**Kick-off: one-metre prime focus telescope with its own dome**

Survey groups and small observatories want a wide-field telescope that arrives complete with its shelter. We build to order, about six a year, each for a different site and camera. Our own fitters erect it with a hired crane.

**Telescope**
- 1,000 mm clear aperture and a field at least 2.5° across.
- Customers' cameras weigh up to 20 kg and have an 84 mm sensor diagonal and a 190 mm flange with four M5 screws on a 172 mm circle. The telescope must focus the camera and turn it against field rotation.
- 660° of azimuth travel and 0 to 90° in altitude, both at 50°/s.
- Observing from 15° above the horizon to the zenith.
- Tracking within 1 arcsecond over five minutes.
- Lowest natural frequency at least 9 Hz on a rigid pier.

**Dome**
- Follows the telescope at 30°/s round and 10°/s in height.
- Shuts within 20 s, also after a mains failure.
- Turns within a 4.5 m circle and is at most 4.2 m high.
- Doorway at least 1.0 m wide and 1.6 m high. Nobody may meet a moving axis inside, and that protection may not depend on software (IEC 60204-1).

**Site**
- The pier column is 700 mm across. Its bolt-on head plate has twelve M20 bolts on a 940 mm circle and stands 550 mm above the roof ring that carries the dome.
- Single-phase 230 V, at most 3.5 kW.
- Outdoors, -20 to +35 °C, with rain and snow.
- Telescope and dome together weigh at most 3,000 kg.

Processes and suppliers are open.

# The design

**What a fast beam and a heavy camera ask for**

A 2.5° field on an 84 mm sensor allows at most 84 / 0.04363 = 1,925 mm of focal length. I settle on 1,490 mm, which gives 84 / 1,490 = 3.2°. At f/1.49 the depth of focus is only ±2 × 0.55 × 1.49² = ±2.4 µm, so the camera needs a stiff, square stage with a fine scale. Four fixed lenses correct the field.

The camera sits about 1.02 m ahead of the altitude axis. If a 4.5 kg camera is swapped for one of 20 kg, the tube is out of balance by 15.5 × 9.81 × 1.02 = 155 Nm. That figure shapes the altitude drive.

**Turning half a tonne of tube to an arcsecond**

A worm drive would hold still without power, but a tooth error of 5 µm at 200 mm radius is 5 arcseconds. I choose direct drive: one axial-flux torque motor, alike on both axes, with 32 magnets, 30 coils and a 3 mm air gap. It gives 140 Nm rated and 271 Nm peak. A 26-bit ring encoder resolves 0.02 arcseconds.

I estimate the tube's inertia at 245 kg m². At peak torque it gains 271 / 245 = 1.1 rad/s² and reaches 50°/s in 0.8 s. I put fork and tube together at about 560 kg m², which needs 1.8 s.

The price is that nothing locks. The 155 Nm would exceed the rated torque, so 3 kg steel plates go into a cage at the tail, about one for each 3 kg of payload. One is fitted and five wait in the base box. A coasting tube carries ½ × 245 × 0.873² = 93 J, which two hydraulic shock absorbers of 100 J take at each end. For work on the tube, a 16 mm pin locks it at 0, 45 and 90°. I estimate 1,300 Nm with the mirror cell or top end off. At the sector's 212 mm rim that is 6.1 kN, or 30 MPa of shear in the pin.

Azimuth runs on two opposed tapered roller bearings on a hollow spindle, through which the cables coil. Its 660° is more than one turn, so a fixed stop cannot work. A post on the base disc drags a loose ring round, and the ring's arm meets a buffer 3° past each end.

In altitude, three thin ball bearings carry hollow steel trunnions. Their outer rings sit in steel liners, because an aluminium block would squeeze them in the cold. A liner has 0.15 mm of play round it, and at -25 °C the block takes up about half of that.

**A fork without a big machine tool**

Welded plate arms would need their tops milled after welding, over a metre above the base. I build each arm from six steel tubes, 60 × 5 mm, and a centre post. The tubes end in balls held in split clamps, so their angles need no machining. The same clamp block serves the tube truss, 40 times in all. Each altitude housing is bedded on 2 mm of epoxy while it hangs true on its trunnion, then dowelled.

Below is a welded stainless box with the electronics inside. Two 12 mm cross webs lead the hub's moment into its sides. Only the faces that locate the motor and bearings are milled after welding.

The optical tube is an aluminium box with eight carbon fibre truss tubes. Over the truss's 624 mm of height, aluminium would move the focus by 15 µm/K. The box still moves about as much, and the focuser takes that out. The 55.3 kg mirror rests on 18 points, 30 N each.

Three ball screws of 2 mm lead drive the stage in step and keep it square; three rods guide it sideways. With a 20 kg camera the stage lifts about 33 kg, or 330 N of its rated 1,500 N. Travel is ±5 mm. The rotator is another direct drive: a camera 20 mm off centre asks for 4 Nm of its 12 Nm.

**A dome of flat and rolled sheet**

A hemisphere needs panels curved both ways, hence forming tools that six domes a year will not repay. A drum lying on its side needs only flat and rolled sheet. I use 2 mm aluminium skins on laser-cut ribs, tabbed and slotted so that the parts locate each other, then welded.

The telescope sets the size. The top ring sweeps √(635² + 1,055²) = 1,231 mm, and the nearest thing in its way is the shutter's window plate at 1,304 mm. The tail sweeps 979 mm over a deck 1,064 mm below the axis.

The dome turns on a slewing ring. Its 750 W gearmotor works through 50:1 and a 20-tooth pinion on 194 teeth. At 30°/s, 900 Nm takes 471 W.

Two covers share the slit. An inner carriage with a slightly oblong window follows the telescope and keeps wind off it. An outer curtain shuts out the weather. The curtain spans 136°; as one rigid leaf it would run through the dome's upright side wall when open. So half of it is a leaf and half is six hinged slats, which run down into a side pocket. The carriage weighs about 65 kg and the curtain about 52 kg. Even with all of that 1.55 m out they need 990 and 790 Nm, against 1,100 and 900 Nm rated.

**Power, people and order of work**

Mains reaches the telescope through the spindle and the dome through three conductor rails round its drum; three more carry the stop loop. The dome thus turns endlessly. Camera power and data pass the idle trunnion in a loose loop, then follow a truss tube and a vane.

Two stop buttons and a locking door switch lie in one wired loop, fed by the battery in the dome's cabinet. Opening it starts a quick stop of both main axes and stops the dome and its two covers. Three seconds later the 48 V is cut and the door unlocks. At peak torque the slowest axis needs 1.8 s.

The dome goes up first, with one end open. The pier's head plate follows, then the telescope through the open end. The mirror cell comes out from behind, and hatches open to the electronics.

**Check against the brief**

The model still lacks the altitude brake, the end wall and the brush seals that this list asks for.

- Aperture and field: met, 1,000 mm and 3.2°.
- Camera: flange and 20 kg met, with the trim plates moved. A body longer than about 125 mm needs another lid.
- Travel and 50°/s: met on paper for both axes. A slew across the sky is held to the dome's 30°/s round and the carriage's 10°/s in height.
- Observing range: met from 13° to the zenith. The carriage stops at 87°, and over the last 3° the beam moves 1,310 × tan 3° = 69 mm up the window plate. A round window of 550 mm radius would cut 69 - 50 = 19 mm into the beam's edge. So the window's upper edge lies 69 mm further out, and the skin and bar above it make way.
- Tracking: to be tested.
- Natural frequency: I estimate just over 10 Hz with the tube taken as rigid. That doesn't show 9 Hz yet: truss, vanes and a 20 kg camera lower it, and have to be worked out before release. Then to be tested.
- Dome speeds: 10°/s in height is met on paper, with 990 × 0.175 = 173 W of the motor's 200 W. 30°/s round is still open: the ring's friction and the wind's torque on the drum have to be worked out against the 900 Nm.
- Shutting: met on paper, 123° at 10°/s takes 12.3 s. After a mains failure the cabinet's battery drives the curtain, which takes at most 790 × 0.175 = 138 W of its 300 W. The battery feeds the stop loop too: on the telescope's own 24 V the stop relays would drop out with the mains and stop the curtain.
- Room: met, 3.98 m turning circle and 3.71 m height.
- Doorway: met, 1,154 × 1,865 mm.
- Protection of people: missed until the altitude axis has a brake and the dome its end wall. The stop loop is wired throughout; the stopping time is to be tested. With the 48 V off, nothing holds an unbalanced tube until it is pinned. The altitude axis needs a spring-applied brake that closes when the 48 V goes and holds well over 20 × 9.81 × 1.02 = 200 Nm, a balanced tube's pull once a 20 kg camera is off. Its room is to be worked out.
- Pier: met. The column has 70 mm all round in the dome's 840 mm floor opening.
- Power: the supplies give 2,352 W and the two following dome motors 950 W, 3,302 W before losses. At 90 % efficiency that would be 3,302 / 0.9 = 3,669 W, so the two main servo drives are set to draw at most 1,500 W together. With 288 W for the drive in the camera head, 336 W at 24 V and the dome's 950 W it is 3,074 / 0.9 = 3,416 W. Those last 84 W hang on a guessed efficiency, so I can't call it met: the suppliers' figures must give at least 3,074 / 3,500 = 88 % overall, or the main drives are set lower. Then to be metered. Both axes at peak torque and 50°/s would ask for 2 × (560 + 271 × 0.873) = 1,593 W, so a slew loses next to nothing.
- Mass: my budget was 2,350 kg, and the pieces add up to about 2,680 kg. That leaves 320 kg for the end wall, the brake and the seals. In 3 mm sheet like the far wall, 8.1 m² weigh about 65 kg before ribs: met on paper, to be weighed.
- Cold: the fits of liners and lenses are worked out for -25 °C; running torque is to be tested.
- Heat: no sum yet for +35 °C. The temperature that supplies and drives reach in the closed base box and the dome's cabinet has to be worked out.
- Rain and snow: not yet met. The wall for the open end and the brush seals round the carriage are still to be designed. The wall's seat is there: end ribs, a tapped hoop and tapped holes in the floor.

The weakest point is light. The shroud round the corrector hides (590 / 1,000)² = 35 % of the aperture. The baffle cone stands in the converging beam and takes, by my estimate, another 14.5 % of the rest on the axis and about 20 % at the field's edge. Whether its stray-light gain is worth that needs a night under the sky; its tower is held by six screws, which are reached once the rear tilt stage is off.

design.py (build123d, millimetres) builds the pieces and their assembly, and ends with product, the parts list, where each made piece names the folder of its shop programs. Its other words: bodies: what moves as one, the first standing still; joins: how the copies of a body hold; joints: a tree, each at 0 in the pose drawn; after: joints that move first; holds_by: the pair that keeps a setting, or hand, or load; stops: copies that meet at the end of a range; couples: gears, screws, belts and cables; followers: pushed along until they touch; cables: drawn only; order: each copy with the way it comes from, and how far; show: about six seconds of the product at work; stands: false if it is held, hung or bolted down; mounted: what a wall, door or bench holds; limp: a chain's hinge; pushed: stays until it is moved on; yearly: how many are made in a year; spec: the ratings, loads, sizes and flows of such a product; drives: what moves each axis; tools: tool points with their payload; unit: two parts of one bought reducer or screw; tolerances: datums, sizes and fits that matter, by piece. Part 1 of 8:

FILE: design.py
"""One-metre prime focus telescope on direct drives, in a drum dome that turns with it."""

import math
from functools import cache

from build123d import *


def sin(degrees):
    return math.sin(math.radians(degrees))


def cos(degrees):
    return math.cos(math.radians(degrees))


def polar(r, degrees):
    return r * cos(degrees), r * sin(degrees)


def ring_of(r, count, first=0):
    return [polar(r, first + 360 * k / count) for k in range(count)]


def grid(xs, ys):
    return [(x, y) for x in xs for y in ys]


def spun(spots, angles):
    return [(x * cos(a) - y * sin(a), x * sin(a) + y * cos(a)) for a in angles for x, y in spots]


def pm(*sizes):
    return [way * s for s in sizes for way in (-1, 1)]


def at_z(spots, z):
    return [(x, y, z) for x, y in spots]


UP, DOWN, TAN_22 = (0, 0, 1), (0, 0, -1), sin(22.5) / cos(22.5)
QUARTERS, DIAGONALS = (0, 90, 180, 270), (45, 135, 225, 315)
CLEAR = {3: 3.4, 4: 4.5, 5: 5.5, 6: 6.6, 8: 9, 10: 11, 12: 13.5}  # ISO 273
LEAD_IN, CLOSED = 0.6, 359.95  # a rolled shell keeps a gap for its seam
SHIM_T, SLIP, CLOSE_FIT, LUG_H = 1, 0.05, 0.02, 2  # a preload shim is picked to measure; the radial play of a turned slip fit, and of a pilot

ALT_Z, ELEVATION = 2150, 39.5

# Axial-flux torque motor, whose magnets alternate north and south, and ring encoder, alike on both main axes.
# Its 30 coils of 22 turns sit on iron teeth, and lose 150 W at 140 N m and 560 W at 271 N m
MOTOR_BORE_R, MOTOR_R, MAGNET_RING_T, STATOR_IRON_T, WINDING_T, AIR_GAP = 150, 228, 14, 11, 24, 3
MAGNET_L, MAGNET_W, MAGNET_T, MAGNET_SEAT, MAGNET_R, COILS = 50, 25, 8, 3.5, 195, 30
TOOTH_L, TOOTH_W, COIL_SIDE, POLE_SHOE_T, POLE_SHOE_W = 38, 18, 9, 3, 30
MAGNETS, MOTOR_SCREWS = ring_of(MAGNET_R, 32), ring_of(157, 12, 15)
MOTOR_STACK = MAGNET_RING_T + MAGNET_T + AIR_GAP + WINDING_T + STATOR_IRON_T
SCALE_R, SCALE_BORE_R, SCALE_T, HEAD_H, HEAD_GAP = 127.5, 117.5, 10, 18, 0.8
HEAD_SCREWS = grid([25], pm(12))

# Azimuth
PIER_Z, DISC_R, DISC_T = 595, 527, 50
DISC_TOP = PIER_Z + DISC_T
SEAT_R, SEAT_D, HUB_SEAT_T, HUB_SEAT_CLAMPS = 232, 2, 12, ring_of(222, 4, 15)  # the seats in the disc and under the base box are milled so deep after welding
SEAT_Z = DISC_TOP - SEAT_D
PIER_HOLES, INLET_SCREWS = ring_of(470, 12, 15), ring_of(40, 4, 45)  # tapped M20 on a 940 circle: the bolts come up through the pier's head plate and end below the keels' sweep
DRAIN_HOLES = ring_of(380, 4)  # inside the skirt; the disc is screwed down by them while its seat is milled
TAPER_BORE_R, TAPER_R, TAPER_W = 193.675 / 2, 282.575 / 2, 50.8  # tapered roller bearing 87762/87111
CONE_SEAT_R, CUP_SEAT_R = TAPER_BORE_R + 0.015, TAPER_R - 0.02  # m5 and N7
SPINDLE_FLANGE_T, SPINDLE_BORE_R, HUB_H, PRELOAD_T, PRELOAD_PILOT_R, PRELOAD_PILOT_L, NILOS_T = 20, 66, 157, 22, 72, 6, 0.5
# The dowels' holes are drilled and reamed through spindle and disc together, once the spindle is screwed down
SPINDLE_SCREWS, SPINDLE_DOWELS, PRELOAD_SCREWS, HUB_SCREWS = ring_of(124, 8), ring_of(124, 2, 22.5), ring_of(84, 6), ring_of(185, 8, 22.5)
HUB_Z = SEAT_Z + MOTOR_STACK
HUB_TOP, HUB_PILOT_R, HUB_R, NIPPLE_Z = HUB_Z + HUB_H, 165, 209, 785
CONE_TOP = HUB_TOP - 3
PRELOAD_Z = CONE_TOP + NILOS_T

# Lost-motion stop: a post on the disc drags a loose ring's arm round until a buffer on the fork meets it, 3 degrees past each end of the range
JOURNAL_R, STOP_RING_T, STOP_ANGLE, STOP_POST_R, STOP_POST_D = 201, 20, 45, 365, 50
STOP_RING_PLAY = 0.9  # the ring is plate as rolled (EN 10029 class D), and runs loose between stator and hub
STOP_LUG_R, STOP_LUG_W, STOP_LUG_T, STOP_LUG_H, STOP_PAD_D, STOP_PAD_H, STOP_PAD_STUD = 280, 80, 30, 82, 70, 45, 14
ARM_LEAN, ARM_FLANK, ARM_NECK, ARM_END, ARM_HEAD = 19.5, (246, 320), 340, 390, 20

# Base box
BOX_X, BOX_Y, BOX_Z, DECK_Z, BOX_PLATE, BOX_WALL, BOX_BEVEL = 407, 915, 760, 1086, 10, 5, 37
BOX_FLOOR_Z, HUB_SEAT_Z = BOX_Z + BOX_PLATE, BOX_Z - HUB_SEAT_T + SEAT_D
BOX_H = DECK_Z - BOX_PLATE - BOX_FLOOR_Z
BOX_END_RUN = [DECK_Z - BOX_BEVEL - BOX_FLOOR_Z - 11 * TAN_22, (45, 6), BOX_BEVEL * math.sqrt(2) - 11 * TAN_22]
BULKHEAD_Y, SKIRT_T, SKIRT_GAP, KEEL_SLOPE, KEEL_TOE = 480, 4, 3, 10.5, 178
CROSS_WEB_T, WEB_WAY_D, SIDE_WAY_D, SIDE_WAY_X = 12, 140, 100, 305  # webs frame the hub; the two thick ones, with the cable ways, lead its moment into the sides
PANEL_T, DOOR_Z, DOOR_L, DOOR_H, HATCH_X, HATCH_W, HATCH_L, COVER_LAP = 2, 903, 776, 248, 208, 330, 910, 17
DOOR_SCREWS, HATCH_SCREWS = grid(pm(116), pm(200)) + grid([0], pm(380)), grid(pm(157), [-440, 0, 440])
DOOR_HANDLES, HATCH_HANDLES, HANDLE_SPAN = pm(151), pm(300), 76
SWITCH_Y, SWITCH_SCREWS, SWITCH_HOLE, STOP_HEAD_H = -760, grid(pm(32), [0]), 22.5, 34  # IEC 60947 panel hole
# Length, width, height and place of the units on the box's floor
UNITS = {"Motor supply": (280, 130, 65, (-150, 700)), "Logic supply": (160, 100, 40, (200, 700)), "Controller": (200, 140, 60, (-200, 350)), "Contactor": (80, 60, 90, (230, -620)),
         "Azimuth drive": (170, 110, 60, (200, -350)), "Altitude drive": (170, 110, 60, (-200, -350)), "Braking resistor": (200, 60, 30, (200, 350)), "Terminal block": (120, 50, 45, (0, 560))}
EAR, EAR_T = 8, 3
BOARD_L, BOARD_W, BOARD_T, BOARD_LIFT, STOP_BOARD_AT, EARTH_AT, STATOR_LEADS = 110, 80, 1.6, 10, (-150, -640), (300, -830), (0, -188)
BOARD_HOLES = grid(pm(50), pm(35))

# Ball ends and their split clamps
BALL_R, NECK_R, COLLAR_R, COLLAR_Z, COLLAR_L, SPIGOT_L = 28, 12, 40, 47, 30, 30
CLAMP_W, CLAMP_SEAT, CLAMP_LIP, CLAMP_SLIT, BLOCK_D, CAP_D, CAP_DROP, CAP_BORE = 92, 43, 14, 0.5, 48, 40, 31, 7
CAP_SCREWS, BLOCK_SCREWS = grid(pm(37), (6, -23)), grid(pm(22), [-32])

# Fork: x and y of a strut's two ball centres on the far arm, and the way each cap faces
HOUSING_DROP, CHOCK_T, FOOT_T, FOOT_X, FOOT_Y0, FOOT_Y1, FOOT_SEAT = 323, 2, 50, 255, 615, 845, 39
FOOT_Z = ALT_Z - HOUSING_DROP - CHOCK_T - FOOT_T
CORNER_STRUTS = [((s * 355, low, way), (s * 209, high, way)) for low, high, way in ((830, 800, 1), (630, 660, -1)) for s in (-1, 1)]
CROSS_STRUTS = [((s * 50, 560, -1), (s * 95, 800, 1)) for s in (-1, 1)]
STRUT_D, STRUT_WALL, POST_D, POST_WALL, POST_Y, POST_FLANGE_T, POST_BORE = 60, 5, 76.1, 5, 730, 8, 50
POST_SCREWS = grid([0], pm(53))

# Altitude housing; z counts outward from the tube's middle
BLOCK_Z, BLOCK_T, CASE_T, COVER_T = 620, 80, 80, 10
CASE_Z = BLOCK_Z + BLOCK_T
COVER_Z = CASE_Z + CASE_T
HOUSING_R, HOUSING_WAIST, HOUSING_HIP, CASE_BORE_R, COVER_BORE_R, ALT_BORE_R = 249, (186, -165), (250, -277), 235, 119, 92
BALL_BORE_R, BALL_RING_R, BALL_W = 203.2 / 2, 241.3 / 2, 19.05  # four-point ball bearing KF080XP0
TRUNNION_SEAT_R, LINER_SEAT_R = BALL_BORE_R + 0.01, BALL_RING_R + 0.02  # k5, and a bonded seat
# A steel liner holds the outer rings. It hangs by its flange, and at -25 C the block shrinks by half of the play round it
LINER_R, LINER_BORE_R, LINER_PLAY, LINER_SCREWS, STATOR_SINK = 131, 115, 0.15, ring_of(141, 12), 12
ROTOR_BACK = MOTOR_STACK - STATOR_SINK
TRUNNION_END, TRUNNION_FLANGE_T, TRUNNION_PILOT_R, ROTOR_CAP_T, ALT_CABLE_Z = 765, 21, 100, 10, 728
TRUNNION_SCREWS, ROTOR_SCREWS = ring_of(125, 8, 22.5), ring_of(96.8, 12, 15)
COVER_SCREWS = [polar(242, a) for a in range(-30, 211, 30)] + grid(pm(176), (-237, -311)) + grid(pm(225), [-311])
COVER_TAPS = grid([0], pm(139, 158)) + grid(pm(136), pm(78)) + grid(pm(121, 172), [-208])  # for cable clips and accessories
HOUSING_SCREWS, HOUSING_DOWELS, HOUSING_DOWEL_L = grid(pm(60, 130), [BLOCK_Z + BLOCK_T / 2]), grid(pm(95), [BLOCK_Z + BLOCK_T / 2]), 70
TRUNNION_FLANGE_R, ALT_SCALE_Z, HEAD_SCREW_SINK, V_RING_STRETCH, V_RING_PRESS = 145, 768, 5, 3, 1.2
JACK_SCREWS = ring_of(143, 3)  # M8 screws here ease the rotor on and off against the magnets' pull
# A sector on each side of the tube meets a shock absorber 2 degrees past each end of the range. Two of them stop a coasting tube (93 J) in 6 degrees, with under 4 kN each
SECTOR_RS, SECTOR_HALF, SECTOR_T, SECTOR_SCREWS = (163, 212), 55, 40, [polar(187, a) for a in pm(12, 31)]
RELIEF_RS, RELIEF_D, BRACKET_H = (160, 258), 20, 40
SHOCK_R, SHOCK_D, SHOCK_L, SHOCK_STROKE, SHOCK_CAP, SHOCK_LEAD = 190, 20, 94, 19, 10, 5  # at half stroke, so many degrees past the range, it stands square to the sector
SHOCK_BRACKET, SHOCK_BACK, SHOCK_SCREWS = (60, 30), 40, grid(pm(20), [0])
SHOCK_ENDS = [(side, way * angle, way * away) for side, way in enumerate((1, -1)) for angle, away in ((-90 - SECTOR_HALF - SHOCK_LEAD, -1), (SECTOR_HALF + SHOCK_LEAD, 1))]
# A plunger on the idle block enters its sector, and holds the tube with cell or top end off (1,300 N m)
STOW_ANGLE, STOW_D, STOW_THREAD, STOW_STROKE, STOW_ELEVATIONS = 45, 16, 24, 20, (0, 45, 90)
STOW_BRACKET, STOW_SCREWS, STOW_HEX_H = (120, 35), grid(pm(26, 46), [0]), 14
PLUG_PANEL, PLUG_PANEL_GAP = [(-115, -320), (115, -320), (66, -127), (-66, -127)], [(-32, -245), (32, -245), (11, -165), (11, -120), (-11, -120), (-11, -165)]
HATCH_TAIL = [(110, -58), (136, -58), (100, -114), (77, -150), (70, -122), (60, -104)]
PLUG_PANEL_SCREWS, SOCKETS, ENCODER_HATCH_SCREWS = grid(pm(100), [-311]) + grid(pm(40), [-142]), grid(pm(17, 51, 85), [-281]), grid([188], (-48, 28))

# Mirror box; z counts along the optical axis from the altitude axis
TUBE_FLAT, TUBE_DIAGONAL, TUBE_CORNER, TUBE_INSET, APERTURE_R = 597, 633, 127, 7, 520
BACK_Z, BACK_T, MID_Z, MID_T, FRONT_Z, FRONT_T, NODE_RING_T = -535, 35, -145, 15, 123, 15, 20
CELL_Z, MID_TOP, FRONT_TOP = BACK_Z + BACK_T, MID_Z + MID_T, FRONT_Z + FRONT_T + NODE_RING_T
CORNER_T, WING = 10, 30
CORNER_RUN = [WING, (45, TUBE_CORNER - TUBE_INSET - CORNER_T), WING]
FACE_R = (TUBE_FLAT - TUBE_INSET, TUBE_DIAGONAL - TUBE_INSET)  # square faces, diagonal faces
FACE_HALF = tuple(FACE_R[1 - k] * math.sqrt(2) - FACE_R[k] - (TUBE_CORNER - TUBE_INSET) * TAN_22 for k in (0, 1))
LOWER_ROWS, UPPER_ROWS = (-474, -373, -272, -171), (-104, -3.5, 97)
SIDE_HALF, SIDE_T, SIDE_SCREWS, NODE_HALF, NODE_T, NODE_SCREWS = 210, 30, pm(60, 180), 95, 20, pm(70)
NODE_FACE = FACE_R[1] + PANEL_T

# Mirror on its 18-point cell
MIRROR_R, MIRROR_CORE_R, MIRROR_T, MIRROR_CURVE = 510, 360.7 / 2, 85, 2680  # a paraboloid
SEAT_H, ROCKER_T, TRIANGLE_T, PAD_H, PAD_R_INNER, PAD_R_OUTER = 6.5, 20, 15, 21.5, 260, 445
JACK_L, JACK_PROUD, PIVOT_SPRING_H = 40, 5.5, 1.5  # three jacks, turned from behind, collimate it
TRIANGLE_R = (PAD_R_INNER + 2 * PAD_R_OUTER * cos(15)) / 3
PADS = [(x - TRIANGLE_R, y) for x, y in ((PAD_R_INNER, 0), polar(PAD_R_OUTER, 15), polar(PAD_R_OUTER, -15))]
ROCKER_ANGLES, ROCKER_R, ROCKER_ENDS = (0, 120, 240), TRIANGLE_R * cos(30), grid([0], pm(TRIANGLE_R * sin(30)))
ROCKER_Z = CELL_Z + JACK_PROUD + SEAT_H
TRIANGLE_Z = ROCKER_Z + ROCKER_T + SEAT_H
MIRROR_Z = TRIANGLE_Z + TRIANGLE_T + PAD_H
EDGE_PAD_R, EDGE_POST_L, EDGE_PAD_L = 25, 100, 69
EDGE_POSTS = ring_of(MIRROR_R + EDGE_PAD_R + 1, 6)  # they stand off, so that the cell can shrink in the cold
# Two side pads carry and centre the mirror. Their polyethylene shrinks by as much as the plate under them, so the mirror stays on the axis
SIDE_ANGLES, SIDE_PAD_D, SIDE_PAD_L, SIDE_PAD_Z, SIDE_POST, SIDE_POST_SCREWS = pm(45), 40, 66, 110, (40, 50, 135), grid([0], pm(13))
TRIANGLE_PIN, TRIANGLE_PIN_L, TRIANGLE_PIN_DEPTH = -70, 60, 10  # a loose pin keeps each triangle from turning
FAN_R, FAN_H, FAN_ANGLES, FAN_SCREWS, HEATER_R, TUBE_BOARD_AT = 455, 25, [22.5 + 45 * k for k in range(8)], [(-35.75, -35.75), (35.75, 35.75)], 352, (0, 530)

# Baffle tower. The cone leans with the light that converges past it, and the rings lie in the shroud's shadow
CONE_Z, CONE_L, CONE_LIP_R, CONE_SMALL_R, CONE_LEAN, CONE_T, STOP_RING_BORE_R = 324, 107, 195, 203, 12.5, 2, 180
CONE_LARGE_R = CONE_SMALL_R + CONE_L * sin(CONE_LEAN) / cos(CONE_LEAN)
TOWER_D, TOWER_WALL, TOWER_FOOT_T, TOWER_DECK_Z, TOWER_DECK_T, TOWER_R, STOP_RINGS_Z = 300, 5, 10, -35, 15, 207, (22, 62)
TOWER_SCREWS, TOWER_RODS, ROD_D = ring_of(163, 6, 30), ring_of(CONE_LIP_R, 12, 15), 8

# Rear tilt stage and equipment cage
SPACER_L, TILT_BASE_T, TILT_PLATE_T, REAR_HOUSING_L, CAGE_PLATE_T, CAGE_RAIL_L, CAGE_END_T, CAGE_HALF, CAGE_RAIL = 25, 20, 25, 89, 20, 199, 15, 128, 25
TILT_BASE_Z, TILT_GAP = BACK_Z - SPACER_L - TILT_BASE_T, 12
TILT_PLATE_Z = TILT_BASE_Z - TILT_GAP - TILT_PLATE_T
REAR_HOUSING_Z = TILT_PLATE_Z - REAR_HOUSING_L
CAGE_Z = REAR_HOUSING_Z - CAGE_PLATE_T
CAGE_END_Z = CAGE_Z - CAGE_RAIL_L - CAGE_END_T
TILT_POINTS, SPACER_SCREWS, CAGE_SCREWS, CAGE_RAILS = ring_of(243, 3), ring_of(132, 6), grid(pm(72), pm(72)), grid(pm(113), pm(113))
TILT_LOCKS = ring_of(218, 3)  # a second screw beside each pushes, and locks the setting
REAR_BORE_R, FEEDS, GLAND_AT, FIN_GROOVES = 80, grid(pm(38), [0]), (-82, 0), pm(97, 117, 137)
KNOB_X, KNOB_Y, KNOB_DROP, KNOB_L, KNOB_LIFT, LUG_T, LUG_SCREWS = 118, -130, 30, 45, 2.2, 20, (2, 30)
REAR_SIDE, REAR_PEAK, FIN_GAP, FIN_DEPTH, BLADE_T = 100, 135, 12, 8, 3
BLADE_X, BLADE_RUN, BLADE_HALF, BLADE_SCREWS = 333, [40, (90, 3), 219], 40, grid([15], pm(25))
TRIM, TRIM_BOLTS, SPARE_TRIMS, SPARES_AT = (210, 170, 12), grid([0], pm(42)), 5, (-303, 0)  # one 3 kg plate in the cage balances 3 kg more on the rotator

# Truss and top end
TRUSS_D, TRUSS_WALL, TRUSS_LOW_R, TRUSS_HIGH_R, TRUSS_PAIR = 65, 2.5, 582, 590, 48
RING_R, RING_CORNER, RING_BORE_R, RING_Z, RING_TOP, RING_T, RING_INSET = 635, 120, 540, 868, 1055, 12, 2
RING_GAP, RING_MID = RING_TOP - RING_Z - 2 * RING_T, (RING_TOP + RING_Z) / 2
RING_POST_HALF, RING_POST_T, RING_POST_SCREWS, WALL_T = 100, 20, pm(70), 10
RING_LEG = (RING_R - RING_CORNER) * TAN_22
RING_BEND = (45, RING_CORNER - RING_INSET - WALL_T)
RING_RUN = [RING_LEG - RING_POST_HALF - 1, RING_BEND, 2 * RING_LEG, RING_BEND, RING_LEG - RING_POST_HALF - 1]
VANE_T, VANE_ROOT, VANE_BOLTS, VANE_SCREWS, VANE_WASHER_T = 12, 122, (-52, 0, 52), (-95, 0, 95), 6
HEAD_R, HEAD_CORNER, HEAD_Z, HEAD_FLOOR_T, HEAD_LID_Z, HEAD_LID_T = 230, 25, 818, 20, 1100, 15
HEAD_FLOOR, HEAD_VENT_ZS = HEAD_Z + HEAD_FLOOR_T, (864, 1066)
HEAD_LEG = (HEAD_R - HEAD_CORNER) * TAN_22
HEAD_RUN = [HEAD_LEG - 0.5, (45, HEAD_CORNER - WALL_T), 2 * HEAD_LEG, (45, HEAD_CORNER - WALL_T), HEAD_LEG - 0.5]
SHROUD_R, SHROUD_Z, SHROUD_PLATE_Z, SHROUD_PLATE_T, SHROUD_POSTS = 295, 615, 777, 6, spun([polar(186, 15), polar(186, 75)], (0, 180))

# Corrector, focuser and rotator
# Radius, front vertex, thickness and the radii of both faces: two lenses of crown glass (n 1.517) and two of low dispersion (n 1.497).
# With the mirror they give f = 1,490 and a flat field on the sensor at z = 980, with the focuser in the middle of its travel
LENSES = [(130, 624, 30, 159.5, 176.5), (90, 742, 10, 200, 102), (74, 814, 8, 225, 129), (66, 910, 28, 126, -480)]
LENS_LAND, LENS_PLAYS = 6, (0.1, 0.07, 0.04, 0.04)  # the radial play is used up at -25 C
LANDS = [(z + front - math.copysign(math.sqrt(front ** 2 - (r - LENS_LAND) ** 2), front), z + t + back - math.copysign(math.sqrt(back ** 2 - (r - LENS_LAND) ** 2), back)) for r, z, t, front, back in LENSES]
CORD, CORD_GAP, LENS_RING_T, LENS_RING_RS, LENS_RING_SCREWS = 2, 1.7, 4, (143, 101, 87, 75), [ring_of(r, 8, 22.5) for r in (136.5, 96, 80.5, 70.5)]
LENS_MOUTHS = [back + CORD_GAP if k % 2 else front - CORD_GAP for k, (front, back) in enumerate(LANDS)]  # the first and third go in from the front
BARREL_R, BARREL_PILOT_R, BARREL_PILOT_L, BARREL_FLANGE_T, BARREL_SCREWS = 120, 102, 30, 10, ring_of(111, 6, 15)
FOCUS_TRAVEL, STAGE_Z, STAGE_T, BUSH_L, COLLAR_T, GUIDES, GUIDE_L = 5, 868, 20, 32, 11, ring_of(185, 3, 45), 280
FOCUS_R, FOCUS_ANGLES = 175, (105, 225, 345)  # three screws in step carry the stage and keep it square; the rods only guide it sideways
FOCUS_MOTOR_SCREWS, NUT_SCREWS, FOCUS_LEAD, GAUGE_ANGLE, STAGE_R = grid(pm(24.75), pm(24.75)), grid(pm(16), [0]), 2, 75, 140
ROTATOR_Z = STAGE_Z + STAGE_T
ROTATOR_H, RETAINER_T, ROTATOR_SCREWS, CROSS_BORE_R, CROSS_R, CROSS_W = 52, 8, ring_of(125, 6, 30), 85, 110, 20  # crossed roller bearing RB17020
ROTATOR_TOP = ROTATOR_Z + ROTATOR_H
RING_MOTOR_Z, RING_MOTOR_H, RING_MOTOR_R, CAMERA_SCALE_R = 893, 22, 115, 106
CAMERA_Z = ROTATOR_TOP + RETAINER_T + HEAD_H
CAMERA_SCREWS, HEAD_DRIVE, HEAD_DRIVE_AT, HEAD_DRIVE_ANGLE = ring_of(86, 4), (130, 70, 36), 165, 105
HEAD_WAY, FIBRE_WAY, ROTATOR_WAY_Z, FOCUS_WAY_R, FOCUS_WAY_LEAD = (16, 60), -14, 14, 152, 19
FOCUS_SPOTS, FOCUS_WAYS = [polar(FOCUS_R, a) for a in FOCUS_ANGLES], [polar(FOCUS_WAY_R, a + FOCUS_WAY_LEAD) for a in FOCUS_ANGLES]
FINGER_ANGLE, FINGER_Z, FINGER_D, FINGER_L, SLIDER_T, SLIDER_R, SLIDER_PINS, SLIDER_PLAY = 60, 951.5, 6, 24, 5, 122, pm(6), 7  # the finger takes the slider along, which stops 3 degrees past each end of the range

# Dome; x and y count from the arch's centre, angles from the right, and a width from the dome's middle plane
DRUM_HALF, ARCH_R, ARCH_BORE_R, LEG_X, LEG_BORE_X, SKIN_T = 1300, 1507, 1380, 1128, 1005, 2
FLOOR_Z, FLOOR_T, FRAME_Z, WEB_T, FLOOR_RING_T = 355, 12, 110, 6, 15
SKIN_R, FRAME_X, FLOOR_Y, FRAME_H = ARCH_R + SKIN_T, LEG_X + SKIN_T, FLOOR_Z - ALT_Z, FLOOR_Z - FLOOR_T - FRAME_Z
BELLY = math.degrees(math.acos(FRAME_X / SKIN_R))
BEAMS_X, MID_WEB_Y, DRIVE_WEB_Y = (-FRAME_X, -741, 590, FRAME_X - WEB_T), 620, 90
LIFT_X, LIFT_Z, LIFT_SCREWS = 955, 196, grid(pm(50), pm(57))
RIB_AT, RIB_T, BACK_RIB_END, FRONT_RIB_END, SLIT_FROM, SLIT_TO, CABLE_NOTCH = 684, 6, 123, -34, -8, 122, -39
SLIT_HALF = RIB_AT + RIB_T / 2
STRINGER_TABS, STRINGER_TAB_W, TAB_SLOT_W = (25, 85), 30, 5  # the tabs are plug-welded in their slots
STRINGER_L, STRINGER_W, STRINGER_HOLE, STRINGER_ANGLES, STRINGER_YS = 540, 110, 60, range(135, 211, 15), (-1020, -1410)
# The stringers end in a second pair of ribs. At the near end these, a hoop and a row of holes in the floor are the seat to which the wall is bolted
END_RIB_AT, END_RIB_TAPER, END_HOOP_R, END_HOOP_T, END_HOOP_SPAN = RIB_AT + RIB_T + STRINGER_L, 11, 1494, 12, (BACK_RIB_END - FRONT_RIB_END) / 2
END_HOOP_TAPS, WALL_TAPS = [polar((END_HOOP_R + ARCH_R) / 2, END_HOOP_SPAN * (k + 0.5) / 10) for k in range(10)], grid(range(-875, 876, 250), [1267])
CABLE_BUSH_D, FLOOR_BUSH_D = 30, 50
END_T, GRID_T, GRID_D, GRID_PITCH, GRID_XS, TOP_XS, SILL_XS = 3, 3, 60, 252, (828, 1048, 1270), (0, *pm(201, 402, 600)), (0, *pm(284, 568, 848))
DOORWAY_X, DOORWAY_LOW, DOORWAY_HIGH, JAMB_W, SILL_Y, LINTEL_Y, ROLLER_Y, ROLLER_SCREWS = 577, -1370, 495, 25, -1505, 641, 568, pm(24)
JAMB_X = DOORWAY_X + JAMB_W
SHELVES = {"Long": (1400, (-2, -1, 0, 1, 2)), "Middle": (1250, (-3, 3)), "Short": (1070, (-5, -4, 4))}  # outer end, and heights in pitches
UPRIGHTS = {"Inner": (GRID_XS[0], SILL_Y, 1190), "Middle": (GRID_XS[1], -1020, 1020), "Outer": (GRID_XS[2], -700, 700)}
TOP_SHELF_YS, TOP_END, STUB_SHELF_Y = (LINTEL_Y, LINTEL_Y + GRID_PITCH, LINTEL_Y + 2 * GRID_PITCH), 1380, 535
# A locking switch on the sill guards the door, a stop button is outside beside it, and a safety edge lies where the curtain shuts
DOOR_LOCK_AT, DOOR_LOCK_SIZE, DOOR_LOCK_SCREWS, DOOR_STOP_AT, SAFETY_EDGE = (250, -1400), (110, 40, 35), grid(pm(45), [0]), (880, -930), (12, 1, 660)

# Dome bearing, conductor rails and drive
SLEW_Z, SLEW_H, SLEW_LIFT, SLEW_BORE_R, SLEW_RACE_R, SLEW_MODULE, SLEW_TEETH, SLEW_PINION = 45, 50, 6, 490, 535, 6, 194, 20
SLEW_TOP, DRUM_FOOT_T, DRUM_T, DRUM_BORE_R, DRUM_SCREWS = SLEW_Z + SLEW_H + SLEW_LIFT, 20, 6, 420, ring_of(455, 12, 15)
SLEW_SINK, DRIVE_SLIDE = 13, 3  # screw heads lie sunk in the rings' undersides; the drive slides so far each way to set the backlash
SLEW_SCREWS, CAGE_POSTS, COLLECTOR_R, COLLECTOR_ANGLE, HOOP_Z, HOOP_T = ring_of(513, 12, 15), ring_of(558, 8), 562, -29, 330, 6
CONDUCTOR_R, CONDUCTOR_D, CONDUCTOR_H, CONDUCTOR_ZS = 500, 28, 30, [320 - 35 * k for k in range(6)]
CONDUCTOR_JOINTS, HANGER_ANGLES, HANGER_SCREWS = [-91 + 7.5 * k for k in range(6)], (-137, -44, 43, 136), (-52.5, 52.5)
DOME_DRIVE_X, DRIVE_PLATE_T, DOME_DRIVE_SCREWS, PINION_Z, PINION_H, PINION_WASHER_T = -SLEW_MODULE * (SLEW_TEETH + SLEW_PINION) / 2, 12, grid(pm(46), pm(76)), 36, 59, 24
CABINET, CABINET_AT, LOCK_X, LOCK_SCREWS = (500, 300, 170), (-932, 385), 635, grid(pm(42), [45])
FLOOR_WAY, RAIL_FEED, COLLECTOR_FEED, DOME_EARTH_AT = (-830, 45), polar(495, 120), polar(556, -26.5), (-960, 35)
CABINET_Z, BEARER_W, FLOOR_HATCH, FLOOR_HATCH_SCREWS, WEB_WAY = 168, 60, (354, 578, 5), grid(pm(169), (-250, 0, 250)), (70, 165)  # the cabinet stands under a hatch
DOUBLER_XS, DOUBLER_HALF = (-745, 600), 640

# Aperture shutter on its rails
RAIL_AT, RAIL_T, RAIL_R, RAIL_FROM, RAIL_SPAN, GROOVE_R, GROOVE_D, ROLLER_D = 700, 20, 1482, -30, 74.5, 1462, 12, 26
RAIL_MID, GROOVE_PLAY, SHUTTER_LOW, SHUTTER_HIGH = RAIL_FROM + RAIL_SPAN, 0.3, 13, 87
STAY_ANGLES, STAY_BOLT_R, STAY_BOLTS = [RAIL_FROM + RAIL_SPAN * k / 3 for k in (1, 2, 4, 5)], 1414, pm(1.2)
RAIL_BOLTS, RAIL_SHOE_T = [(1396, 1.2), (1396, 3.6)], 10  # radius, and degrees from a rail's end
SHOE_BOLTS, WINCH_SCREWS = [polar(1428, 124.6), polar(1398, 129)], [polar(r, a) for r, a in ((1392, 120.2), (1392, 122.2), (1452, 120.2), (1440, 122.6))]
RACK_MODULE, BACKLASH, RACK_TEETH, RACK_PINION, RACK_T, RACK_BACK_R, RACK_SCREW_R, RACK_SPAN = 4, 0.3, 704, 18, 12, 1444, 1429, (-58, 101)
DOME_SHAFT, RACK_SHAFT = (40, (12, 23.3)), (20, (6, 12.8))  # bore, and the width and reach of its DIN 6885 keyway
RAIL_HOLE_ANGLES = [RAIL_FROM + RAIL_SPAN * (k + 0.5) / 7 for k in range(14)]
RACK_SCREW_ANGLES = RAIL_HOLE_ANGLES[1:9]
CHEEK_AT, CHEEK_T, CHEEK_CHORD, SHUTTER_R, SHUTTER_T, SHUTTER_HALF, SHUTTER_FROM, SHUTTER_TO = 740, 10, 1310, 1490, 2, 648, -9, 121
SHUTTER_WIDE, SHUTTER_WIDE_TO = 680, 68  # its upper part is narrower, to pass the leaf's pinion
WINDOW_SPAN, WINDOW_RISE = (22, 27), 69  # the window reaches further up, for the last 3 degrees that the tube goes on alone to the zenith
SHUTTER_RIB_R, SHUTTER_BAR_R, SHUTTER_BARS, SHUTTER_PINS = 1410, 1430, (-8.5, 17, 69, 92, 120.5), (-12, 112)  # ribs and bars carry the whole skin
SHUTTER_ROLLERS, SHUTTER_ROLLER_SCREWS, WINDOW_R, WINDOW_T, WINDOW_SCREWS = (-23, 0, 23), grid([0], pm(22)), 550, 6, (0, *pm(180, 360))
SHUTTER_DRIVE_ANGLE, SHUTTER_DRIVE_R, SHUTTER_DRIVE_SCREWS = 9.5, RACK_MODULE * (RACK_TEETH - RACK_PINION) / 2, ring_of(58, 4)
LIMIT_SPOTS, LIMIT_SCREWS, LIMIT_LEAD = grid([1282], pm(505)), grid([0], pm(22)), 23  # a switch meets its magnet just past the range
# A collector on the near cheek feeds the shutter's gearmotor from a conductor rail, which hangs on pads under the skin
FEED_AT, FEED_W, FEED_D, FEED_SPAN, FEED_POLES, FEED_SLOT, FEED_BACK = 826, 100, 18, (-9, 73), pm(14, 28, 42), (6, 10), 4
FEED_PAD, FEED_PAD_ANGLES, PICKUP_ANGLE, PICKUP_R, PICKUP_SCREWS = (10, 20, 60), range(-7, 72, 13), -18, 1455, grid([0], pm(30))
FEED_R = ARCH_R - FEED_PAD[0] - 0.03

# Weather curtain, its tracks and the side pocket. Its leaf stays on the tracks, and the slats behind it run down into the spiral
TRACK_AT, TRACK_T, TRACK_R, TRACK_GROOVE_R, TRACK_GROOVE_D, FOLLOWER_D, TRACK_SPAN, END_TRACK_SPAN, TRACK_SCREW_AT = 701, 25, 1555, 1524, 10, 19, 45, 35, 718.5
# The curtain floats 2 to either side. The tracks are set to a gauge in slots of the skins, and the leaf's drive slides in slots to set its backlash
TRACK_SLIDE, SEAL_WASHER_R, SEAL_WASHER_T, WINCH_SLIDE, NUT_PLATE, NUT_PLATE_T = 2.5, 9, 1.6, 3, (1383, 1462, 119.8, 122.9), 6
TRACK_SCREWS, END_TRACK_SCREWS, EYE_R, EYE_ANGLES, EYE_BOLT = (7.5, 22.5, 37.5), (7.5, 27.5), 1545, (45, 135), 0.8
LEAF_FROM, LEAF_TRAVEL, LEAF_R, LEAF_T, LEAF_HALF, LEAF_BAR_T, LEAF_BAR_R = 112, 123, 1540, 2, 697, 6, 1514  # shut, it laps 3 degrees outside both ends of the slit
LEAF_RACK_AT, LEAF_RACK_T, LEAF_TEETH, LEAF_PINION = 657, 15, 758, 29
WINCH_ANGLE, WINCH_T, WINCH_R = 121.5, 34, RACK_MODULE * (LEAF_TEETH - LEAF_PINION) / 2
LEAF_PITCH = 360 / LEAF_TEETH
SLATS, SLAT_SPAN, LEAF_SPAN, SLAT_GAP = 6, 24 * LEAF_PITCH, WINCH_ANGLE + 123 * LEAF_PITCH - LEAF_FROM, 0.1  # each hinge lies in a tooth gap
LEAF_ROLLERS, LEAF_RACK_SCREWS, SLAT_RACK_SCREWS = (2, *[LEAF_SPAN * k / 4 for k in range(1, 5)]), range(4, 65, 10), (1.5, SLAT_SPAN / 2, SLAT_SPAN - 1.5)
KNUCKLE_R, HINGE_D, HINGE_L, HINGE_LUG_T, CURTAIN_RIB_IN = 9.5, 12, 6, 5, 0.8
# A rib beside each pair of rollers runs from bar to bar, or from lug to lug, and bridges the rack in a notch of its back
LEAF_RIBS, SLAT_RIBS = (CURTAIN_RIB_IN, *[a - CURTAIN_RIB_IN for a in LEAF_ROLLERS[1:]]), (CURTAIN_RIB_IN, SLAT_SPAN - CURTAIN_RIB_IN)
HINGE_LUG_AT, RIB_BRIDGE_R, RIB_BRIDGE_YS, RACK_NOTCH_W = LEAF_HALF - LEAF_BAR_T - (HINGE_L + HINGE_LUG_T) / 2, 1529, (-678, -650), 22
# Shut, the hinges beyond the crown have their seals turned round, so that every lip points downhill
SEALS_AHEAD, SEALS_BEHIND, END_SEAL_PRESS = (1, 2, 3), (3, 4, 5), 0.5
SLAT_FOLD = (-11.5, 42)  # from their lie on the tracks, free slats fold until they hang straight on their seals, or their teeth meet
STOP_PIN_D, STOP_PIN_H, STOP_PIN_LEAD, KERB_W, KERB_H = 18, 9, 1.2, 6, 4  # a roller meets its stop pin half a degree past the range
LEAF_SWITCH_ANGLE, LEAF_SWITCH_AT, LEAF_MAGNET_AT, LEAF_MAGNET_LEAD = 122.75, 594, 635, 1.2  # each magnet ends so far short of the switch, and trips it 0.3 degrees before
SHUT_MAGNET = LEAF_SWITCH_ANGLE + LEAF_MAGNET_LEAD - (LEAF_FROM - LEAF_TRAVEL + LEAF_SPAN + (SLATS - 1) * SLAT_SPAN)
SPIRAL_LOW, SPIRAL_HIGH, SPIRAL_RADII, POCKET_SCREW_YS = -1590, -1122, (181, 159, 137, 115), (-1080, -1360, -1640)
POCKET_SEAM, TIE_FLANGE_W, POCKET_SCREWS = -865, 70, grid(pm(TRACK_AT + TRACK_T / 2), POCKET_SCREW_YS)
TIES, TIE_W, TIE_WALL, TIE_CORNER = [(-1480, -545), (-1480, -822), (-1480, -908), (-1295, -912), (-1172, -1760)], 50, 5, 8
DUCT_AT, DUCT_D, DUCT_TUBE_D, DUCT_L, DUCT_ARM_T = polar(1268, 137), 180, 160, 520, 6


# Features that many pieces share

def holes(d, spots):
    """Round holes in the sketch at hand."""
    with Locations(*spots):
        Circle(d / 2, mode=Mode.SUBTRACT)


def drill(d, depth, mouths, way=DOWN):
    """Holes in the piece at hand."""
    with Locations(*[Location(Plane(m, z_dir=way)) for m in mouths]):
        Cylinder(d / 2, depth, align=(Align.CENTER, Align.CENTER, Align.MIN), mode=Mode.SUBTRACT)


def patch(x0, x1, y0, y1, corner=0, mode=Mode.ADD):
    """A rectangle between its edges, in the sketch at hand."""
    with Locations(((x0 + x1) / 2, (y0 + y1) / 2)):
        RectangleRounded(x1 - x0, y1 - y0, corner, mode=mode) if corner else Rectangle(x1 - x0, y1 - y0, mode=mode)


def brick(x0, x1, y0, y1, z0, z1, mode=Mode.ADD):
    with Locations((x0, y0, z0)):
        Box(x1 - x0, y1 - y0, z1 - z0, align=Align.MIN, mode=mode)


def boss(d, z0, z1, spots=((0, 0),), mode=Mode.ADD):
    with Locations(*at_z(spots, (z0 + z1) / 2)):
        Cylinder(d / 2, z1 - z0, mode=mode)


def anticlockwise(points):
    return points if sum(a[0] * b[1] - a[1] * b[0] for a, b in zip(points, points[1:] + points[:1])) > 0 else points[::-1]


def outline(points, mode=Mode.ADD):
    Polygon(*anticlockwise(list(points)), align=None, mode=mode)


def near(sketch, spots, within=3):
    """The sketch's corners at those spots."""
    return [v for v in sketch.vertices() if any(math.dist((v.X, v.Y), s) < within for s in spots)]


def section(points, lead_in=LEAD_IN):
    """A turned piece's half section from (radius, z), with a lead-in on each square outer corner."""
    p = anticlockwise(list(points))
    square = [b for a, b, c in zip(p[-1:] + p, p, p[1:] + p[:1])
              if b[0] and (a[0] == b[0] and b[1] == c[1] or a[1] == b[1] and b[0] == c[0]) and (b[0] - a[0]) * (c[1] - b[1]) > (b[1] - a[1]) * (c[0] - b[0])]
    with BuildSketch(Plane.XZ) as half:
        outline(p)
        chamfer(near(half, square, 0.01), lead_in)
    return half.sketch


def sleeve(bore_r, r, z0, z1, lead_in=LEAD_IN):
    return section([(bore_r, z0), (r, z0), (r, z1), (bore_r, z1)], lead_in)


def sector(r0, r1, start, end):
    with BuildSketch(mode=Mode.PRIVATE) as band:
        with BuildLine():
            for r in (r0, r1):
                CenterArc((0, 0), r, start, end - start)
            for a in (start, end):
                Line(polar(r0, a), polar(r1, a))
        make_face()
    return band.sketch


def octagon(flat, diagonal, corner):
    half = diagonal * math.sqrt(2) - flat
    with BuildSketch(mode=Mode.PRIVATE) as shape:
        outline(spun([(flat, -half), (flat, half)], QUARTERS))
        fillet(shape.vertices(), corner)
    return shape.sketch


def lobed(r, lobe_r, spots):
    """A disc with a round-ended ear to each spot, its flanks tangent to both."""
    with BuildSketch(mode=Mode.PRIVATE) as shape:
        Circle(r)
        for x, y in spots:
            reach, way = math.hypot(x, y), math.degrees(math.atan2(y, x))
            flank = math.degrees(math.acos((r - lobe_r) / reach))
            tip = [(x + u, y + v) for u, v in (polar(lobe_r, way - flank), polar(lobe_r, way + flank))]
            outline([(0, 0), polar(r, way - flank), *tip, polar(r, way + flank)])
            with Locations((x, y)):
                Circle(lobe_r)
    return shape.sketch


def course(t, run):
    """Start, heading and normal of each stretch of a bent sheet. run: straight lengths and (angle, inner radius) bends that fold toward +z."""
    at, ahead, up, out = Vector(), Vector(1, 0, 0), Vector(UP), []
    for item in run:
        out.append((at, ahead, up))
        if isinstance(item, tuple):
            centre = at + up * (item[1] + t)
            ahead, up = ahead.rotate(Axis.Y, -item[0]), up.rotate(Axis.Y, -item[0])
            at = centre - up * (item[1] + t)
        else:
            at += ahead * item
    return out + [(at, ahead, up)]


def strip(t, run):
    """A bent sheet's edge, in the plane XZ."""
    stations = course(t, run)
    edges = [Edge.make_line(at, at + up * t) for at, _, up in (stations[0], stations[-1])]
    for item, (a, ahead, up), (b, _, end_up) in zip(run, stations, stations[1:]):
        for side in (0, t):
            ends = a + up * side, b + end_up * side
            edges.append(Edge.make_tangent_arc(ends[0], ahead, ends[1]) if isinstance(item, tuple) else Edge.make_line(*ends))
    return Face(Wire(edges))


def on_leg(t, run, leg, along, y, deep):
    at, ahead, up = course(t, run)[leg]
    return at + ahead * along + up * deep + Vector(0, y, 0)


def rolled(r, t, start, end, y0, y1, over=0):
    """Part of a sheet rolled to the inner radius r. Its outside touches the origin, and angles count from there."""
    axis = Axis((0, 0, r + t), (0, -1, 0))
    edge = Face(Wire.make_polygon([(0, y, z) for y, z in ((y0, -over), (y1, -over), (y1, t + over), (y0, t + over))]))
    return Solid.revolve(edge.rotate(axis, start), end - start, axis)


def drill_rolled(d, r, t, angles, ys):
    for a in angles:
        drill(d, t + 2, [((r + t + 1) * sin(a), y, r + t - (r + t + 1) * cos(a)) for y in ys], (-sin(a), 0, cos(a)))


def track_slot(plane, depth):
    """A slot along the plane's x for a track's screw, in the piece at hand."""
    with BuildSketch(plane, mode=Mode.PRIVATE) as slot:
        SlotCenterToCenter(2 * TRACK_SLIDE, CLEAR[6])
    extrude(slot.sketch, depth, dir=plane.z_dir, mode=Mode.SUBTRACT)


def slot_skin(angles, ys):
    for a, y in grid(angles, ys):
        track_slot(Plane(((SKIN_R + 1) * sin(a), y, SKIN_R - (SKIN_R + 1) * cos(a)), x_dir=(0, 1, 0), z_dir=(-sin(a), 0, cos(a))), SKIN_T + 2)


def gear_outline(module, count):
    """Hobbed involute teeth of 20 degrees, the first on +x."""
    pitch_r, corner = module * count / 2, module / 4
    involute = lambda r: math.degrees(math.tan(a := math.acos(min(1, pitch_r * cos(20) / r))) - a)
    half = lambda r: 90 / count - math.degrees(BACKLASH / 2 / pitch_r) + involute(pitch_r) - involute(r)
    land = math.pi * module / 4 + BACKLASH / 2 - (module * sin(20) + corner) / cos(20)

    def root(lean):
        """Where the hob's rounded corner cuts."""
        side = module * sin(lean) / cos(lean)
        x, y = pitch_r - module - corner * cos(lean), side + corner * sin(lean)
        return math.hypot(x, y), 180 / count - math.degrees(math.atan2(y, x) - (side - land) / pitch_r)
    flank, steps = ([root(lean) for lean in (0, 25, 45, 60, 70)], 6) if count < 100 else ([(pitch_r - 1.25 * module, half(pitch_r - 1.25 * module))], 1)
    flank += [(r, half(r)) for k in range(1, steps + 1) for r in [flank[-1][0] + (pitch_r + module - flank[-1][0]) * k / steps]]
    return [polar(r, 360 * k / count + way * a) for k in range(count) for way in (-1, 1) for r, a in flank[::-way]]


def rack_gaps(count, gaps, meshed_at):
    """The tooth gaps of a curved rack with inner teeth, as one outline that closes on the inside."""
    pitch_r = RACK_MODULE * count / 2
    half = lambda rise: math.degrees((math.pi * RACK_MODULE / 4 + BACKLASH / 2 - rise * sin(20) / cos(20)) / pitch_r)
    flank = [(-RACK_MODULE - 0.5, -1), (1.25 * RACK_MODULE, -1), (1.25 * RACK_MODULE, 1), (-RACK_MODULE - 0.5, 1)]
    teeth = [polar(pitch_r + rise, meshed_at + 360 * k / count + way * half(rise)) for k in gaps for rise, way in flank]
    return teeth + [(0, 0)]


def hung(places, points):
    """Where points of placed pieces lie, seen along z."""
    return [tuple((at * Pos(p)).position)[:2] for at in places for p in points]


def walled(angle, r, along, top):
    """A bent wall that begins on the face at that angle, runs anticlockwise and hangs down from a height."""
    return Rot(Z=angle) * Location(Plane((r, along, top), x_dir=(0, 1, 0), z_dir=(-1, 0, 0)))


def facing(angle, r):
    """A plate that stands on that radius and faces outward; its y is the height."""
    return Rot(Z=angle) * Location(Plane((r, 0, 0), x_dir=(0, 1, 0), z_dir=(1, 0, 0)))


def clamped(x, y, z, cap_angle, hanging=False):
    """A split clamp with its ball centre there and its cap toward that angle."""
    return Pos(x, y, z) * Rot(Z=cap_angle - 90) * Rot(Y=180 * hanging)


def span(pair):
    return (pair[1].position - pair[0].position).length


def groove_point(way):
    """The point of the curtain's groove that lies so far beyond the tracks' end: on the tracks, the straight or the spiral's first bend."""
    if way < 0:
        return polar(TRACK_GROOVE_R, 180 + math.degrees(way / TRACK_GROOVE_R))
    x, y = polar(SPIRAL_RADII[0], 180 + math.degrees(max(0, way + SPIRAL_LOW) / SPIRAL_RADII[0]))
    return x + SPIRAL_RADII[0] - TRACK_GROOVE_R, y + max(-way, SPIRAL_LOW)


def roller_ways(leaf):
    """Where the hinges' rollers and the last one lie along the groove, a slat's chord apart, at that angle of the leaf."""
    chord, ways = 2 * TRACK_GROOVE_R * sin(SLAT_SPAN / 2), [TRACK_GROOVE_R * math.radians(LEAF_FROM + LEAF_SPAN + leaf - 180)]
    for _ in range(SLATS):
        way = ways[-1] + chord
        for _ in range(20):
            way += chord - math.dist(groove_point(way), groove_point(ways[-1]))
        ways.append(way)
    return ways


def slat_turns(leaf):
    """How far each slat is turned about the arch's axis, at that angle of the leaf."""
    points = [groove_point(way) for way in roller_ways(leaf)]
    return [math.degrees(math.atan2(x0 - x1, y1 - y0)) % 360 - SLAT_SPAN / 2 for (x0, y0), (x1, y1) in zip(points, points[1:])]


# Clamps in pairs, low and high, and the screw spots that follow from placed pieces
CORNER_PAIRS, CROSS_PAIRS = ([(clamped(x0, y0, DECK_Z + CLAMP_SEAT, 90 * w0), clamped(x1, y1, FOOT_Z - CLAMP_SEAT, 90 * w1, True)) for (x0, y0, w0), (x1, y1, w1) in struts] for struts in (CORNER_STRUTS, CROSS_STRUTS))
TRUSS_PAIRS = [(Rot(Z=a) * clamped(TRUSS_LOW_R, s * TRUSS_PAIR, FRONT_TOP + CLAMP_SEAT, 0), Rot(Z=a + 45 * s) * clamped(TRUSS_HIGH_R, -s * TRUSS_PAIR, RING_Z - CLAMP_SEAT, 0, True)) for a in DIAGONALS for s in (-1, 1)]
DECK_BLOCK_SCREWS, FOOT_BLOCK_SCREWS = (hung([p[k] for p in CORNER_PAIRS + CROSS_PAIRS], BLOCK_SCREWS) for k in (0, 1))
FRONT_BLOCK_SCREWS, RING_BLOCK_SCREWS = (hung([p[k] for p in TRUSS_PAIRS], BLOCK_SCREWS) for k in (0, 1))
CORNERS = [walled(45 * k, FACE_R[k % 2], FACE_HALF[k % 2] - WING, FRONT_Z) for k in range(8)]
RING_WALLS = [walled(a, RING_R - RING_INSET, RING_POST_HALF + 1, RING_TOP - RING_T) for a in QUARTERS]

HEAD_WALLS = [walled(a, HEAD_R, 0.5, HEAD_LID_Z) for a in DIAGONALS]
CORNER_ENDS = [on_leg(CORNER_T, CORNER_RUN, leg, WING / 2, 0, CORNER_T / 2) for leg in (0, 2)]
RING_WALL_ENDS = [on_leg(WALL_T, RING_RUN, leg, RING_RUN[leg] / 2, 0, WALL_T / 2) for leg in (0, 2, 4)]
HEAD_WALL_ENDS = [on_leg(WALL_T, HEAD_RUN, leg, HEAD_RUN[leg] / 2, 0, WALL_T / 2) for leg in (0, 4)]
CORNER_SCREWS, RING_WALL_SCREWS, HEAD_WALL_SCREWS = hung(CORNERS, CORNER_ENDS), hung(RING_WALLS, RING_WALL_ENDS), hung(HEAD_WALLS, HEAD_WALL_ENDS)
FRAME_SCREWS = spun(grid([TUBE_FLAT - SIDE_T / 2], SIDE_SCREWS), (90, 270)) + spun(grid([NODE_FACE - NODE_T / 2], NODE_SCREWS), DIAGONALS)
RING_POST_BOLTS = spun(grid([RING_R - RING_POST_T / 2], RING_POST_SCREWS), QUARTERS)
FANS = [Rot(Z=a) * Pos(FAN_R, 0, CELL_Z) for a in FAN_ANGLES]
SHOCK_BRACKETS = [Rot(Z=angle) * Pos(SHOCK_R, away * SHOCK_BACK, RELIEF_D) * Rot(X=180) for _, angle, away in SHOCK_ENDS]
STOW_BRACKET_PLACE = Rot(Z=STOW_ANGLE) * Pos(HOUSING_R - STOW_BRACKET[1] / 2, 0, RELIEF_D) * Rot(Z=90) * Rot(X=180)
SPARES = Pos(*SPARES_AT, BOX_FLOOR_Z) * Rot(Z=90)
SIDE_POSTS = [Rot(Z=a) * Pos(MIRROR_R + SIDE_PAD_L + SIDE_POST[0] / 2, 0, CELL_Z) for a in SIDE_ANGLES]
TRIANGLE_PINS = [polar(TRIANGLE_R + TRIANGLE_PIN, a + b) for a in ROCKER_ANGLES for b in pm(30)]
KNOB_LUG_SCREWS = [(KNOB_X + x, KNOB_Y - LUG_T / 2) for x in LUG_SCREWS]
BLADE = Pos(BLADE_X + BLADE_RUN[0] + 6, 0, BACK_Z) * Rot(Y=180)
FOCUS_DRIVES = [Rot(Z=a) * Pos(FOCUS_R, 0, HEAD_Z) for a in FOCUS_ANGLES]
HEAD_DRIVE_PLACE = Rot(Z=HEAD_DRIVE_ANGLE) * Pos(HEAD_DRIVE_AT, 0, HEAD_LID_Z) * Rot(Z=90) * Rot(X=180)
CABINET_PLACE = Pos(*CABINET_AT, CABINET_Z) * Rot(Z=90)
SLAT_HINGES = [groove_point(way) for way in roller_ways(0)[:-1]]
SHUT_PIN, OPEN_PIN = LEAF_FROM - LEAF_TRAVEL + LEAF_ROLLERS[0] - STOP_PIN_LEAD, groove_point(roller_ways(STOP_PIN_LEAD)[-1])


def ears(length):
    return grid(pm(length / 2 + EAR), [0])


def read_head(scale_r):
    return [(x + scale_r + HEAD_GAP, y) for x, y in HEAD_SCREWS]


# Azimuth

def make_base_disc():
    seat = DISC_T - SEAT_D
    with BuildPart() as disc:
        with BuildSketch():
            Circle(DISC_R)
            holes(62, [(0, 0)])
            holes(20, PIER_HOLES)
            holes(CLEAR[6], DRAIN_HOLES)
            holes(150, ring_of(320, 8, 22.5))  # hand holes
        extrude(amount=DISC_T)
        boss(2 * SEAT_R, seat, DISC_T, mode=Mode.SUBTRACT)  # spindle and magnet ring share this face
        drill(12, 28, at_z(SPINDLE_SCREWS, seat))
        drill(10, 18, at_z(SPINDLE_DOWELS, seat))
        drill(6, 16, at_z(MOTOR_SCREWS, seat))
        drill(4, 13, at_z(INLET_SCREWS, seat))
    return disc.part


def make_spindle():
    top, shoulder = PRELOAD_Z - SHIM_T - SEAT_Z, MOTOR_STACK - NILOS_T
    with BuildPart() as spindle:
        revolve(section([(SPINDLE_BORE_R + 2, 0), (145, 0), (145, SPINDLE_FLANGE_T), (106, SPINDLE_FLANGE_T), (106, shoulder), (CONE_SEAT_R, shoulder), (CONE_SEAT_R, top), (PRELOAD_PILOT_R, top),
                         (PRELOAD_PILOT_R, top - PRELOAD_PILOT_L), (SPINDLE_BORE_R, top - PRELOAD_PILOT_L), (SPINDLE_BORE_R, 100), (SPINDLE_BORE_R + 2, 100)]))
        drill(CLEAR[12], SPINDLE_FLANGE_T, at_z(SPINDLE_SCREWS, SPINDLE_FLANGE_T))
        drill(10, SPINDLE_FLANGE_T, at_z(SPINDLE_DOWELS, SPINDLE_FLANGE_T))
        drill(8, 22, at_z(PRELOAD_SCREWS, top))
    return spindle.part


def make_azimuth_hub():
    seat, upper, journal = HUB_SEAT_Z - HUB_Z, CONE_TOP - TAPER_W - HUB_Z, STOP_RING_T + STOP_RING_PLAY
    with BuildPart() as hub:
        revolve(section([(CUP_SEAT_R, 0), (JOURNAL_R, 0), (JOURNAL_R, journal), (HUB_R, journal), (HUB_R, seat), (HUB_PILOT_R, seat), (HUB_PILOT_R, HUB_H), (CUP_SEAT_R, HUB_H),
                         (CUP_SEAT_R, upper), (130, upper), (130, TAPER_W), (CUP_SEAT_R, TAPER_W)]))
        drill(12, 28, at_z(HUB_SCREWS, seat))
        drill(6, 19, at_z(MOTOR_SCREWS, 0), UP)
        drill(4, 12, at_z(read_head(SCALE_R), HUB_H))
        drill(14, seat, at_z([STATOR_LEADS], seat))
        drill(8, HUB_PILOT_R - 129, [(*polar(HUB_PILOT_R, STOP_ANGLE), NIPPLE_Z - HUB_Z)], (*polar(-1, STOP_ANGLE), 0))  # grease way
    return hub.part
